Kick-off memo: leisure swimming goggles

Pool shops and supermarkets are asking us for plain swimming goggles for adults who swim for pleasure, indoors and in sunny outdoor pools. Their customers complain of leaks, fogging and straps that slip. We plan one model, 300,000 pairs a year.

What the goggles must do:

- Fit most adults in one size: head girth 520 to 600 mm, pupil distance 56 to 72 mm. The strap should pull with 3 to 8 N in wear.
- Let the wearer set the strap length by hand, with wet fingers. The setting must hold at a pull of 20 N.
- Survive rough handling. With 40 N pulling outward on each strap attachment, nothing between the two attachments may break or come off.
- Keep water out in surface swimming and in short dips to 1 m.
- Give an undistorted view with less glare, free of fog for a 30-minute swim.
- Put nothing hard on the eye socket.
- Stand chlorinated water, sea water, sun, and 60 °C in a parked car.
- Weigh no more than 50 g.
- Fit a retail tray that is 170 mm wide, 50 mm high and 50 mm deep inside. The strap, with anything that hangs on it, goes in a separate pocket of the pack.
- Pass ISO 18527-3, the standard for swimming goggles.

Cost: aim for 1.20 dollars a pair at the factory gate, with the tools written off over three years. This is a low-price article, so each extra piece or operation has to earn its place.

Processes and suppliers are open. Please come back with a layout, the main sizes, and a frank list of what still has to be tested.

The designer's answer:

**What the head, the hands and the water ask for**

In wear the strap pulls with 3 to 8 N. The hard cases are 20 N on the length setting and 40 N outward on each strap attachment, which has to cross the nose to the other side. At 1 m the water adds 10 kPa. On a seal of about 65 x 42 mm (some 2,200 mm²) that is 22 N pressing each side onto the face.

Sizes below run from the middle of the nose: x sideways, y back toward the face, z up.

**Two hard cups in one soft frame**

The view needs something rigid and the face something soft. Besides hard cups in one soft frame, three options are open.

- Separate cups with exchangeable nose pieces fit any eye spacing, but add pieces and leave the buyer to sort them. Pupils from 56 to 72 mm apart move only 8 mm on each side, and a wide window covers that.
- Glass windows, as in diving masks, resist scratches. Two of 3 mm weigh about 19 g, against 6 g for 2 mm polycarbonate. That would take the pair from 41 g to about 54 g, over the limit.
- Moulding the soft part straight onto the cups would save hand work. But pressed silicone cures at about 170 °C, and polycarbonate softens near 145 °C. Softer thermoplastics could be moulded on, but they take more set when they stay stretched in a hot car.

So two polycarbonate cups sit in one silicone frame of 40 Shore A, which forms both seals and the bridge. The bridge is 9 mm high and 4 mm thick at its waist. It bends, so the cups follow the face, and it springs back by itself.

**Flat windows, curved rims**

Each window is flat, 2 mm thick throughout and 48.5 x 33 mm outside, so it should not distort. The face falls away toward the temple, so the side wall grows from 4 mm deep at the nose to 26 mm at the temple. The rim follows the face while the window still looks straight ahead. A blue tint cuts glare, and a water-attracting lacquer of 15 microns inside works against fog.

**Getting 40 N past the nose**

The simplest joint is a flange on the cup in a groove of the frame. Alone it fails. The ring's two limbs have about 28 mm² each. At only 8 N they carry 0.14 MPa and stretch by about 10%, or 5 mm over the cup's length, while the flange stands out just 1.7 mm. It would leave its groove at the nose. Glue is no help, since silicone hardly takes it without a primer.

So each cup has a hook at the nose: a tab, a stem that turns forward, and a barb that turns back toward the cup. It catches an upright strip of the bridge, and the pull goes straight into the bridge. The tab is 7 x 2 mm. If all 40 N bore right under the barb, 3.1 mm from the tab's middle, it would see 40 x 3.1 / 4.5 + 40 / 13.8 = 30 MPa with its rounded edges, about half of what polycarbonate yields at. The inner corner, rounded to 0.7 mm, may raise the peak to nearly 50 MPa, still below the yield of about 60.

At the temple a lug holds a 3 mm bar across an 11.5 mm slot. With free ends, 40 x 11.5 / 8 = 58 N·mm over 2.65 mm³ gives 22 MPa.

**Two seals, one at the rim and one on the face**

The groove is 1.3 mm wide for a flange of 1.6 mm, and its floor is 0.5 mm short all round, so the ring grips everywhere. A nip of 0.15 mm a face is too little to rely on in moulded silicone. A bead 0.4 mm high therefore runs round the groove's rear wall and presses 0.55 mm into the flange's back. It lies between the hook's pocket and the eye, so water that creeps in along the hook stops there.

On the face, a lip 7 mm deep thins to 0.8 mm at its edge and rolls outward into the socket. Ahead of it the ring is much thicker, to resist the 22 N.

**A strap with 80 mm of adjustment**

About 160 mm of the head's girth lies across the goggles, so the strap spans 360 to 440 mm. It is silicone, 472 mm long and 1.2 mm thick, and its free length can be set from about 292 to 372 mm. The largest head stretches the longest setting by 18%. At 1.4 MPa modulus and 20 mm² that is 5 N. The smallest head can reach 23%, or 6 N.

The back is split into two bands that spread over the head, so that the strap rides up less. Each tail ends in a finger tab with 13.5 mm shoulders, too wide for the buckle's 11 mm slots.

**Holding the length without a spring**

A ratchet needs moving pieces and a toothed strap, which the cost aim rules out. An adjuster moulded onto each lug would save two pieces. But its slots must open along the cup's mould pull, so it would stand out sideways. With three bars outboard of the one that the strap turns round, at 9.4 mm a side, the front would grow from 152 to 171 mm and miss the tray.

So a loose buckle with three bars rides on each doubled strap. The slots are 2.1 mm wide for 2.4 mm of strap. The layers wind round the middle bar, and the main layer presses the tail onto four teeth, 0.5 mm high, on the end bars. More pull means more grip.

At 20 N the layers load the middle bar with 40 N in all. Over 11 mm with free ends that is 55 N·mm on 1.7 mm³, or 32 MPa.

**Moulds for 300,000 pairs**

The cups are injection moulded, with the pull along the line of sight and the parting along the flange. Small slides form the hook's throat and the gap behind the lug. The gate sits on the lug's lower arm, away from window and seal. The lacquer is sprayed through a mask.

The frame is compression moulded. Its groove and pockets are undercuts that soft silicone strips from.

The strap is compression moulded too. Our press shop makes a piece only in the shape that it has in the product, so the cavity follows the slack, threaded strap, and a slide from behind forms the split.

One two-plate mould makes the buckles for both sides, without slides. Nothing is bought in.

**Putting a pair together**

1. Enter a cup nose first into its ring, hook it round the strip, swing it shut and work the ring over the flange. Repeat on the other side.
2. Loop each strap tail round its lug bar.
3. Slip a buckle edgewise over both layers, through the 2.4 mm gaps in its end bars.
4. Even the tails and check for leaks.

**Check against the brief**

- Head girth at 3 to 8 N: reachable by calculation, 5 to 6 N at the extremes; tension to be tested.
- Pupil distance: met. The clear window starts 7 mm inboard of the narrowest pupil.
- Setting by hand, holding at 20 N: to be tested. The buckle's bar bears it.
- 40 N at the attachments: missed so far. The polycarbonate bears it by calculation, but the silicone can't be relied on to. The strip's corners may stretch close to the material's limit. The ring may also slip partly off its flange and need pushing home with a thumb. Before release, the strip must get thicker and the flange must stand out further at the nose, until a pair bears the 40 N in a pull test. How much of each it takes is still to be worked out: a thicker strip pushes the hook toward the middle, where the bridge is thinner and has to grow with it, and the ring must still go over the longer flange by hand. Neither change is in the model yet.
- Watertight, and dips to 1 m: to be tested. The air in the cups cannot be equalised, so these are not for diving.
- View: flat window of one thickness. Distortion, glare and 30 minutes without fog are to be tested.
- Nothing hard on the socket: met. The ring keeps about 3.5 mm of silicone behind the flange, and the lip stands further back.
- Pool, sea, sun and 60 °C: to be tested.
- Mass: met, 41 g of the 50 g allowed.
- Tray: met, about 152 x 43 x 41 mm in 170 x 50 x 50 mm.
- ISO 18527-3: to be tested.
- Cost: not costed, so the 1.20 dollars isn't shown. Material, moulding, hand work and the tools, spread over 900,000 pairs, must be priced before release. One frame for both seals, one buckle for both sides, and no metal, glue or bought parts serve it.

Trade-offs I accept: the lug's arms are about 4.5 mm thick beside 1.6 mm walls. The strap can touch the ring behind the lug. The slack strap keeps its moulded curves, which a flat moulding would not have; they should pull straight on the head.

Still open: the mould's steel between lug bar and flange has only 0.6 mm to pass, and may break. Either the toolmaker confirms that it lasts, or the bar moves outward, for which the tray has room.

design.py (build123d, millimetres) builds the pieces and their assembly, and ends with product, the parts list, where each made piece names the folder of its shop programs. Its other words: bodies: what moves as one, the first standing still; joins: how the copies of a body hold; joints: a tree, each at 0 in the pose drawn; lifted: off the floor for this move; order: each copy with the way it comes from, and how far; show: about six seconds of the product at work; along: threaded on before the wire is fixed; flexes: a piece that bends as the hinge; slings: cloth or cord fast to two bodies; in_place: wound, tied or threaded where it sits; yearly: how many are made in a year; spec: the ratings, loads, sizes and flows of such a product; turn: leaves its place by turning.

FILE: design.py
import math
from functools import cache

from build123d import *


# The right eye, with its window at y = 0. Outlines (x, z) run from the cheek past the temple and brow to the nose.
window_outline = [(41.5, -16.5), (54.5, -14), (64, -7), (67.5, 3), (64.5, 10.5), (56, 15), (44, 16.5), (32, 14), (22.5, 9.5), (19, 3), (22.5, -5.5), (31, -13.5)]
rim_outline = [(41.5, -17), (56, -15), (67.5, -7), (70.5, 2), (68, 11), (57.5, 16), (44, 17), (31.5, 14.5), (22, 10), (18.5, 3), (22, -6), (30.5, -14)]
lip_outline = [(41, -21), (57, -18.5), (68.5, -9), (72, 2), (68, 13), (57, 20), (41, 21.5), (25, 20.5), (12.5, 14), (7, 1.5), (12.5, -10.5), (24, -18)]
wrap_x, wrap_r = 22, 53  # the rims curve back round the face from wrap_x, at first with this radius
axis_z = 2  # height of the hooks, lugs, strap and buckles
draft = 1.5

# Lens cup
window_t, wall = 2, 1.6
antifog_um = 15  # water-attracting lacquer inside the window
edge_r = 0.6
flange_y, flange_t, flange_out = 4, 1.6, 1.7
flange_back = flange_y + flange_t
barb_x, barb_w, hook_h, hook_tip = 16.4, 1.6, 7, -0.1  # the hook's barb shows at the front of the bridge
hook_t, barb_t, hook_r = 1.7, 1.7, 0.5
hook_x = barb_x - barb_w - hook_t  # the nose side of its stem
tab_front, tab_back, tab_root = 3.7, 5.7, 24
lug_bar, lug_bar_d = Vector(74.3, 17.1), 3  # the strap turns round it
# Sections of the lug and the bridge: (x, front, back, middle z, half height, corner radius)
lug_rows = [(59, 2.5, 19.9, axis_z, 11, 1.5), (63, 4.5, 19.7, axis_z, 10.9, 1.5), (67, 8.5, 19.4, axis_z, 10.5, 1.5), (70, 12.2, 19.2, axis_z, 10, 1.5),
            (73, 14.4, 19, axis_z, 9.1, 1.4), (75.2, 15.3, 18.7, axis_z, 8.1, 1.2), (76.2, 16.1, 18.1, axis_z, 7.2, 0.8)]

# Frame, 40 Shore A. Its section round the eye is given as loops: (blend, out, y).
bridge_rows = [(0, -1.5, 2.5, 3, 4.5, 1.4), (7, -1.1, 3.6, 3, 4.9, 1.5), (12, -0.4, 6.4, 2.5, 6.2, 1.9),
               (16, 0.3, 8, 2.2, 8.5, 2.5), (20, 1.1, 8.2, 1.4, 11.4, 2.8), (24, 2.2, 7.4, 0.8, 13.4, 2.4)]
ring_loops = [(0, -2, 0.7), (0, 0.2, 0.7), (0, 1.9, 1.3), (0, 3, 2.6), (0, 3.3, 4.6), (0, 3.1, 6.8), (0, 2.3, 8.6), (0, 0.6, 9.4)]
lip_outer_loops = [(0.3, 0.3, 12.8), (1, 0, 16)]
lip_inner_loops = [(1, -0.7, 16.4), (0.3, -0.8, 13.6), (0, -2, 8.5)]
bore_out = -1.3
stretch, grip = 0.5, 0.15  # the ring is 2% short of the cup, and its groove is tight on both faces of the flange
bead_w, bead_h = 1.2, 0.4  # the seal: a bead that presses on the flange's back all round, between the hook's pocket and the eye
pocket_grip = 0.15  # the pocket is tight all round the hook
mouth_x, mouth_w, mouth_h, mouth_y = 15.2, 2.9, 7.2, 0.7  # where the pocket opens round the barb

# Strap, 40 Shore A: a moulded band with round edges
strap_l, strap_t = 472, 1.2
tail_w = 11
strap_rows = [(0, 17.5), (12, 18), (45, 20.5), (70, 22.5), (92, 24.5), (101, 23), (109, 18.5), (117, 13), (125, tail_w)]  # (from its middle, width)
split_end, split_w, split_r = 97, 8.5, 0.5  # from the strap's middle; width at the round ends; radius of the edges
split_middle, split_gap = 12, 0.3  # the two bands lie together here
tab_l, tab_w, shoulder_w = 22, 12, 13.5  # the finger tab on each tail
tab_rim_w, tab_rim_t, tab_rim_r = 2, 2.2, 0.8  # a thickened rim runs round it
slot_h = tail_w + 0.5  # in the lugs

# Buckle: its slots are just as long as the strap is wide
rail_t, rail_w, rail_lip, corner_r = 1.2, 4.7, 0.2, 0.3
bar_w, bar_depth, crown_r = 1.6, 3.3, 0.7  # each bar has a crown on the side that the strap runs over
pinch = 0.3  # the slots are this much narrower than the doubled strap
bar_pitch = bar_w + 2 * strap_t - pinch
bar_gap, prong_r = 2.4, 0.2
tooth_z, tooth_l, tooth_w, tooth_h, tooth_flank = 3, 1.6, 0.5, 0.5, 20  # on each prong; the harder the strap pulls, the harder it presses its tail onto them

# The slack lies differently on the right (1) and on the left (-1, mirrored). Turns are (centre, radius), positive to the left.
back_turn = (Vector(0, 38), -87)
side_turns = {1: [(Vector(80, 82), -7), (Vector(122, 47), 40)], -1: [(Vector(85, 82.5), -7)]}
buckle_at = {1: Pos(84.5, 26) * Rot(0, 0, 80), -1: Pos(85, 24) * Rot(0, 0, 80)}
tail_toward = {1: Vector(87.5, 60), -1: Vector(92, 60)}
between_layers = 0.6  # room for a blade of the mould; the layers are drawn that much further into the bars, which press them together
under = (bar_pitch - strap_t - between_layers) / 2  # radius of the layer that is pressed on a bar
over = under + strap_t + between_layers

lean, floor = 7.6, 23.6


def wrap(x):
    return (x - wrap_x) ** 2 / (2 * wrap_r)


def loop(blend, out, y):
    """A closed line round the eye, moved outward by out and back by y. blend: -1 the flat window, 0 the rim, 1 the lip's edge."""
    other = window_outline if blend < 0 else lip_outline
    base = [Vector(x, 0, z) * (1 - abs(blend)) + Vector(u, 0, w) * abs(blend) for (x, z), (u, w) in zip(rim_outline, other)]
    points = []
    for before, point, after in zip(base[-1:] + base, base, base[1:] + base[:1]):
        point += Vector(0, 1, 0).cross(after - before).normalized() * out
        points.append(point + Vector(0, y + wrap(point.X) * min(1 + blend, 1), 0))
    low, high = ((points[k + 1] - points[k - 1]) / 2 for k in (0, 6))
    halves = ((points[:7], (low, high)), (points[6:] + points[:1], (high, low)))
    return Wire([Edge.make_spline(half, ways, parameters=list(range(7)), scale=False) for half, ways in halves])


def skin(*bands):
    """A solid lofted through bands of loops, each going on from the one before; it closes on itself or with two flat ends."""
    runs = [[loop(*row) for row in run] for run in (bands[0], *([a[-1], *b] for a, b in zip(bands, bands[1:])))]
    faces = [face for run in runs for face in Shell.make_loft(run).faces()]
    ends = [] if bands[0][0] == bands[-1][-1] else [Face(runs[0][0]), Face(runs[-1][-1])]
    return Solid(Shell(faces + ends)).fix()


def wing(rows):
    """A body lofted along x through rounded sections, with draft toward the front."""
    with BuildPart() as body:
        for x, front, back, z, half, radius in rows:
            narrow = half - (back - front) * math.tan(math.radians(draft))
            with BuildSketch(Plane.YZ.offset(x)) as section:
                Polygon((front, z - narrow), (back, z - half), (back, z + half), (front, z + narrow), align=None)
                fillet(section.vertices(), radius)
        loft()
    return body.part


def hook(inset=0):
    """The tab at the nose end of the flange, its stem turned forward and its barb back toward the cup; with an inset, its pocket in the bridge."""
    stem, under_barb = hook_x + hook_t, hook_tip + barb_t
    with BuildPart() as tab:
        with BuildSketch(Plane.XY.offset(axis_z)) as side:
            Polygon((hook_x, tab_back), (hook_x + 0.1, hook_tip + 0.7 * barb_t), (stem, hook_tip), (barb_x, hook_tip), (barb_x, under_barb),
                    (stem, under_barb), (stem, tab_front), (tab_root, tab_front), (barb_x + 1, tab_back), align=None)
            fillet(side.vertices(), 1.4 * hook_r)
            if inset:
                offset(amount=-inset)
        extrude(amount=hook_h / 2 - inset, both=True)
        fillet(tab.edges().group_by(Axis.Z)[0] + tab.edges().group_by(Axis.Z)[-1], hook_r - inset)
    return tab.part


def cup_room():
    """The inside of the cup, out to the middle of its wall."""
    return skin([(-1, -wall / 2, window_t / 2), (0, -wall / 2, flange_back)], [(-1, -wall / 2, 50)])


@cache
def make_right_lens():
    with BuildPart() as lug_and_hook:
        add(wing(lug_rows))
        with BuildSketch(Plane.XZ.offset(-lug_bar.Y)) as slot, Locations((lug_bar.X, axis_z)):
            Rectangle(40, slot_h)
        extrude(slot.sketch, amount=20, taper=-draft, mode=Mode.SUBTRACT)
        extrude(slot.sketch, amount=-5, mode=Mode.SUBTRACT)
        with Locations(lug_bar + (0, 0, axis_z)):
            Cylinder(lug_bar_d / 2, slot_h + 1)
        add(hook())
        add(cup_room(), mode=Mode.SUBTRACT)
    with BuildPart() as lens:
        add(skin([(-1, -edge_r, 0), (-1, -0.3 * edge_r, 0.3 * edge_r), (-1, 0, edge_r)],  # edge of the window
                 [(0, 0, flange_y)],  # side wall
                 [(0, flange_out, flange_y)], [(0, flange_out, flange_back - edge_r)],  # flange
                 [(0, flange_out - 0.3 * edge_r, flange_back - 0.3 * edge_r), (0, flange_out - edge_r, flange_back)],  # its lead-in
                 [(0, -wall, flange_back)], [(-1, -wall, window_t + edge_r)],  # inside of the wall
                 [(-1, -wall - 0.3 * edge_r, window_t + 0.3 * edge_r), (-1, -wall - edge_r, window_t)]))
        add(lug_and_hook.part)
    return lens.part


def make_left_lens():
    return mirror(make_right_lens(), Plane.YZ)


@cache
def make_frame():
    ring = skin(ring_loops, lip_outer_loops, lip_inner_loops[:1], lip_inner_loops[1:], ring_loops[:1])
    front, back, bottom = flange_y + grip, flange_back - grip, flange_out - stretch
    seat = skin([(-1, -stretch, -1), (0, -stretch, front)],  # round the cup's wall
                [(0, bottom, front)], [(0, bottom, back)], [(0, bore_out + bead_w, back)],  # groove
                [(0, bore_out + bead_w / 2, back - bead_h), (0, bore_out, back)],  # bead
                [(0, bore_out, 18)], [(-1, -5, 50)])  # opening for the eye
    with BuildPart() as frame:
        add(wing([(-x, *row) for x, *row in bridge_rows[:0:-1]] + bridge_rows))
        add([ring, ring.mirror(Plane.YZ)])
        for cut in (seat, hook(pocket_grip)):
            add([cut, cut.mirror(Plane.YZ)], mode=Mode.SUBTRACT)
        with BuildSketch(Plane.XZ.offset(-mouth_y)), Locations((mouth_x, axis_z), (-mouth_x, axis_z)):
            RectangleRounded(mouth_w, mouth_h, hook_r)
        extrude(amount=3, mode=Mode.SUBTRACT)
    return frame.part


def strap_path(side):
    """The middle line of half the strap, from the back of the head through buckle and lug to its tail: an arc round each turn, then a straight to the next."""
    front, middle, rear = ((buckle_at[side] * Pos(k * bar_pitch, abs(k) * tooth_h)).position for k in (-1, 0, 1))
    turns = [back_turn, *side_turns[side], (rear, over), (middle, -under), (front, over), (lug_bar, (lug_bar_d + strap_t) / 2),
             (front, -under), (middle, over), (rear, -under), (tail_toward[side], 0)]
    here, heading = back_turn[0] - (0, back_turn[1]), Vector(1, 0)
    with BuildLine() as path:
        for (a, ra), (b, rb) in zip(turns, turns[1:]):
            way = (b - a).normalized().rotate(Axis.Z, math.degrees(math.asin((ra - rb) / (b - a).length)))
            right = way.cross(Vector(0, 0, 1))
            arc = TangentArc(here, a + right * ra, tangent=heading)
            here, heading = b + right * rb, way
            Line(arc @ 1, here)
    return Wire(path.edges())


def on_path(path, along):
    """The strap's own plane at a distance along its path: x runs on along it, and y is upright."""
    way = path % (along / path.length)
    return Plane(path @ (along / path.length), way, way.cross(Vector(0, 0, 1)))


def outline(*corners):
    """A face that is symmetric about x, from the corners (x, width, radius) of one side."""
    both = [(x, side * width / 2, r) for side in (1, -1) for x, width, r in corners[::side]]
    with BuildSketch() as face:
        with BuildLine():
            FilletPolyline([(x, y) for x, y, _ in both], radius=[r for *_, r in both], close=True)
        make_face()
    return face.sketch


@cache
def finger_tab():
    """Lies along x from its shoulders: a rounded rim round a panel as thin as the strap."""
    with BuildPart() as tab:
        extrude(outline((0, shoulder_w, 1.5), (2.5, shoulder_w, 2), (5, tab_w, 3), (tab_l, tab_w, tab_w / 2 - 0.5)), amount=tab_rim_t / 2, dir=(0, 0, 1))
        fillet(tab.edges().group_by(Axis.Z)[-1], tab_rim_r)
        with BuildSketch(Plane.XY.offset(strap_t / 2)), Locations((tab_l / 2, 0)):
            SlotOverall(tab_l - 2 * tab_rim_w, tab_w - 2 * tab_rim_w)
        extrude(amount=tab_rim_t, taper=-20, mode=Mode.SUBTRACT)
        mirror(about=Plane.XY)
    return tab.part


def half_strap(side):
    path, shoulder, neck = strap_path(side), strap_l / 2 - tab_l, strap_rows[-1][0]
    with BuildPart() as half:
        for rows, end in ((strap_rows, neck), (strap_rows[-1:], shoulder + tab_rim_w / 2)):  # the wide back, then the tail
            for along, width in rows:
                with BuildSketch(on_path(path, along) * Rot(0, 90, 0)):
                    SlotOverall(width, strap_t, rotation=90)
            sweep(path=path.trim(rows[0][0] / path.length, end / path.length), multisection=len(rows) > 1)
        add(on_path(path, shoulder) * finger_tab())
        straight = split_end - split_w
        with BuildSketch(on_path(path, straight) * Pos(-straight, 0)):  # the split
            add(outline((0, split_gap, 0.1), (split_middle, split_gap, 100), (split_end, split_w, split_w / 2 - 0.3)))
        extrude(amount=20, both=True, mode=Mode.SUBTRACT)
        fillet(half.edges(Select.NEW).filter_by(lambda edge: edge.center().X > split_r), split_r)
    return half.part


@cache
def make_strap():
    with BuildPart() as strap:
        add([half_strap(1), half_strap(-1).mirror(Plane.YZ)])
    return strap.part


@cache
def make_buckle():
    """Lies along x, with its outer side toward -y."""
    crown, rail_z = bar_w / 2, (tail_w + rail_t) / 2
    end, outer = bar_pitch + crown + rail_lip, bar_depth - crown + rail_lip
    with BuildPart() as buckle:
        with BuildSketch(Plane.XZ), GridLocations(0, 2 * rail_z, 1, 2):  # rails
            RectangleRounded(2 * end, rail_t, corner_r)
        extrude(amount=outer, both=True, taper=draft)
        with BuildSketch() as bar:
            with Locations((0, crown - bar_depth / 2)):
                Trapezoid(bar_w, bar_depth, 89, rotation=180)
            fillet(bar.vertices().group_by(Axis.Y)[0], corner_r)
            fillet(bar.vertices().group_by(Axis.Y)[-1], crown_r)
        with Locations((-bar_pitch, 0), Rot(0, 0, 180), (bar_pitch, 0)):  # the middle bar's crown faces outward
            add(extrude(amount=rail_z, both=True, mode=Mode.PRIVATE))
        with BuildSketch():  # on the inner side the rails narrow toward the end bars
            Polygon((-end - 1, -rail_w), (end + 1, -rail_w), (end, crown + rail_lip), (bar_w, rail_w - outer), (-bar_w, rail_w - outer), (-end, crown + rail_lip), align=None)
        extrude(amount=tail_w, both=True, mode=Mode.INTERSECT)
        fillet(buckle.edges().filter_by(lambda edge: abs(edge.center().Z) < 1).group_by(Axis.Y)[-1], corner_r)  # the middle bar's back
        with GridLocations(2 * bar_pitch, 0, 2, 1):  # the strap slips in edgewise here
            Box(bar_pitch, 2 * bar_depth, bar_gap, mode=Mode.SUBTRACT)
        fillet(buckle.edges(Select.NEW), prong_r)
        with BuildSketch(Plane.XZ.offset(-crown - tooth_h)), GridLocations(2 * bar_pitch, 2 * tooth_z, 2, 2):
            RectangleRounded(tooth_w, tooth_l, tooth_w / 3)
        extrude(amount=tooth_h + 0.3, taper=-tooth_flank)
    return buckle.part


pose = Pos(0, 0, floor) * Rot(-lean, 0, 0)
bridge_axis = Axis.Z.located(pose)

if __name__ == "__main__":
    level = pose * Pos(0, 0, axis_z)
    assembly = Compound(children=[
        pose * make_frame(),  # Frame-1
        pose * make_right_lens(),  # Right lens-1
        pose * make_left_lens(),  # Left lens-1
        level * make_strap(),  # Strap-1
        level * buckle_at[1] * make_buckle(),  # Buckle-1
        level * Rot(0, 180, 0) * buckle_at[-1] * make_buckle(),  # Buckle-2
    ])

product = {
    "name": "Swimming goggles",
    "yearly": 300000,
    "pieces": {
        "Frame": {"folder": "frame", "material": "silicone", "finish": "clear"},
        "Right lens": {"folder": "right_lens", "material": "PC", "finish": "#0074ff clear plastic"},
        "Left lens": {"folder": "left_lens", "material": "PC", "finish": "#0074ff clear plastic"},
        "Strap": {"folder": "strap", "material": "silicone", "finish": "#243c48 rubber"},
        "Buckle": {"folder": "buckle", "material": "PC", "finish": "clear"},
    },
    "bodies": {"goggles": ["Frame-1"], "right cup": ["Right lens-1", "Buckle-1"]},
    "joins": [
        # The barb is hooked round the strip of the bridge, and the soft ring is stretched over the flange and closes in front of it
        ["Right lens-1", "Frame-1", "snap"], ["Left lens-1", "Frame-1", "snap"],
        # The doubled strap is wound round the bars, and its pull presses the tail onto the teeth; fed through by hand, it adjusts by some 80 mm
        ["Buckle-1", "Strap-1", "tie"], ["Buckle-2", "Strap-1", "tie"]],
    # The bridge bends along its length, and both cups move. Held in the hands, it folds back until the seals meet and forward until the windows meet
    "joints": [{"name": "bridge", "type": "hinge", "on": "goggles", "moves": "right cup", "at": list(bridge_axis.position), "axis": list(bridge_axis.direction),
                "range": [-175, 40], "flexes": "Frame-1", "lifted": True}],
    # The strap is looped round the bar of each lug, and stretches when taut
    "slings": [["Strap-1", "goggles", "right cup"]],
    "show": [{"move": {"bridge": 22}, "seconds": 1.5}, {"move": {"bridge": -86}, "seconds": 2.5}, {"move": {"bridge": 0}, "seconds": 2}],
    "spec": {"size": [None, None, 42], "grams": 41,
             "loads": [{"on": copy, "newtons": 40, "way": [side, 0, 0], "at": list((pose * Pos(side * lug_bar.X, lug_bar.Y, axis_z)).position)}
                       for copy, side in (("Right lens-1", 1), ("Left lens-1", -1))]},
    "order": [
        {"put": ["Frame-1"]},
        # Each cup enters its ring nose first, is hooked into the bridge, and is swung shut
        *[{"put": [copy], "turn": {"at": list((pose * Pos(side * barb_x, tab_front / 2, axis_z)).position), "axis": list(bridge_axis.direction), "angle": -side * 80},
           "path": [[side * 10, 0, 0], [0, -30, 0]]} for copy, side in (("Right lens-1", 1), ("Left lens-1", -1))],
        {"put": ["Strap-1"], "in_place": "threaded"},
        # Both layers are slipped edgewise through the gaps in the end bars
        {"put": ["Buckle-1", "Buckle-2"], "along": "Strap-1"},
    ],
}
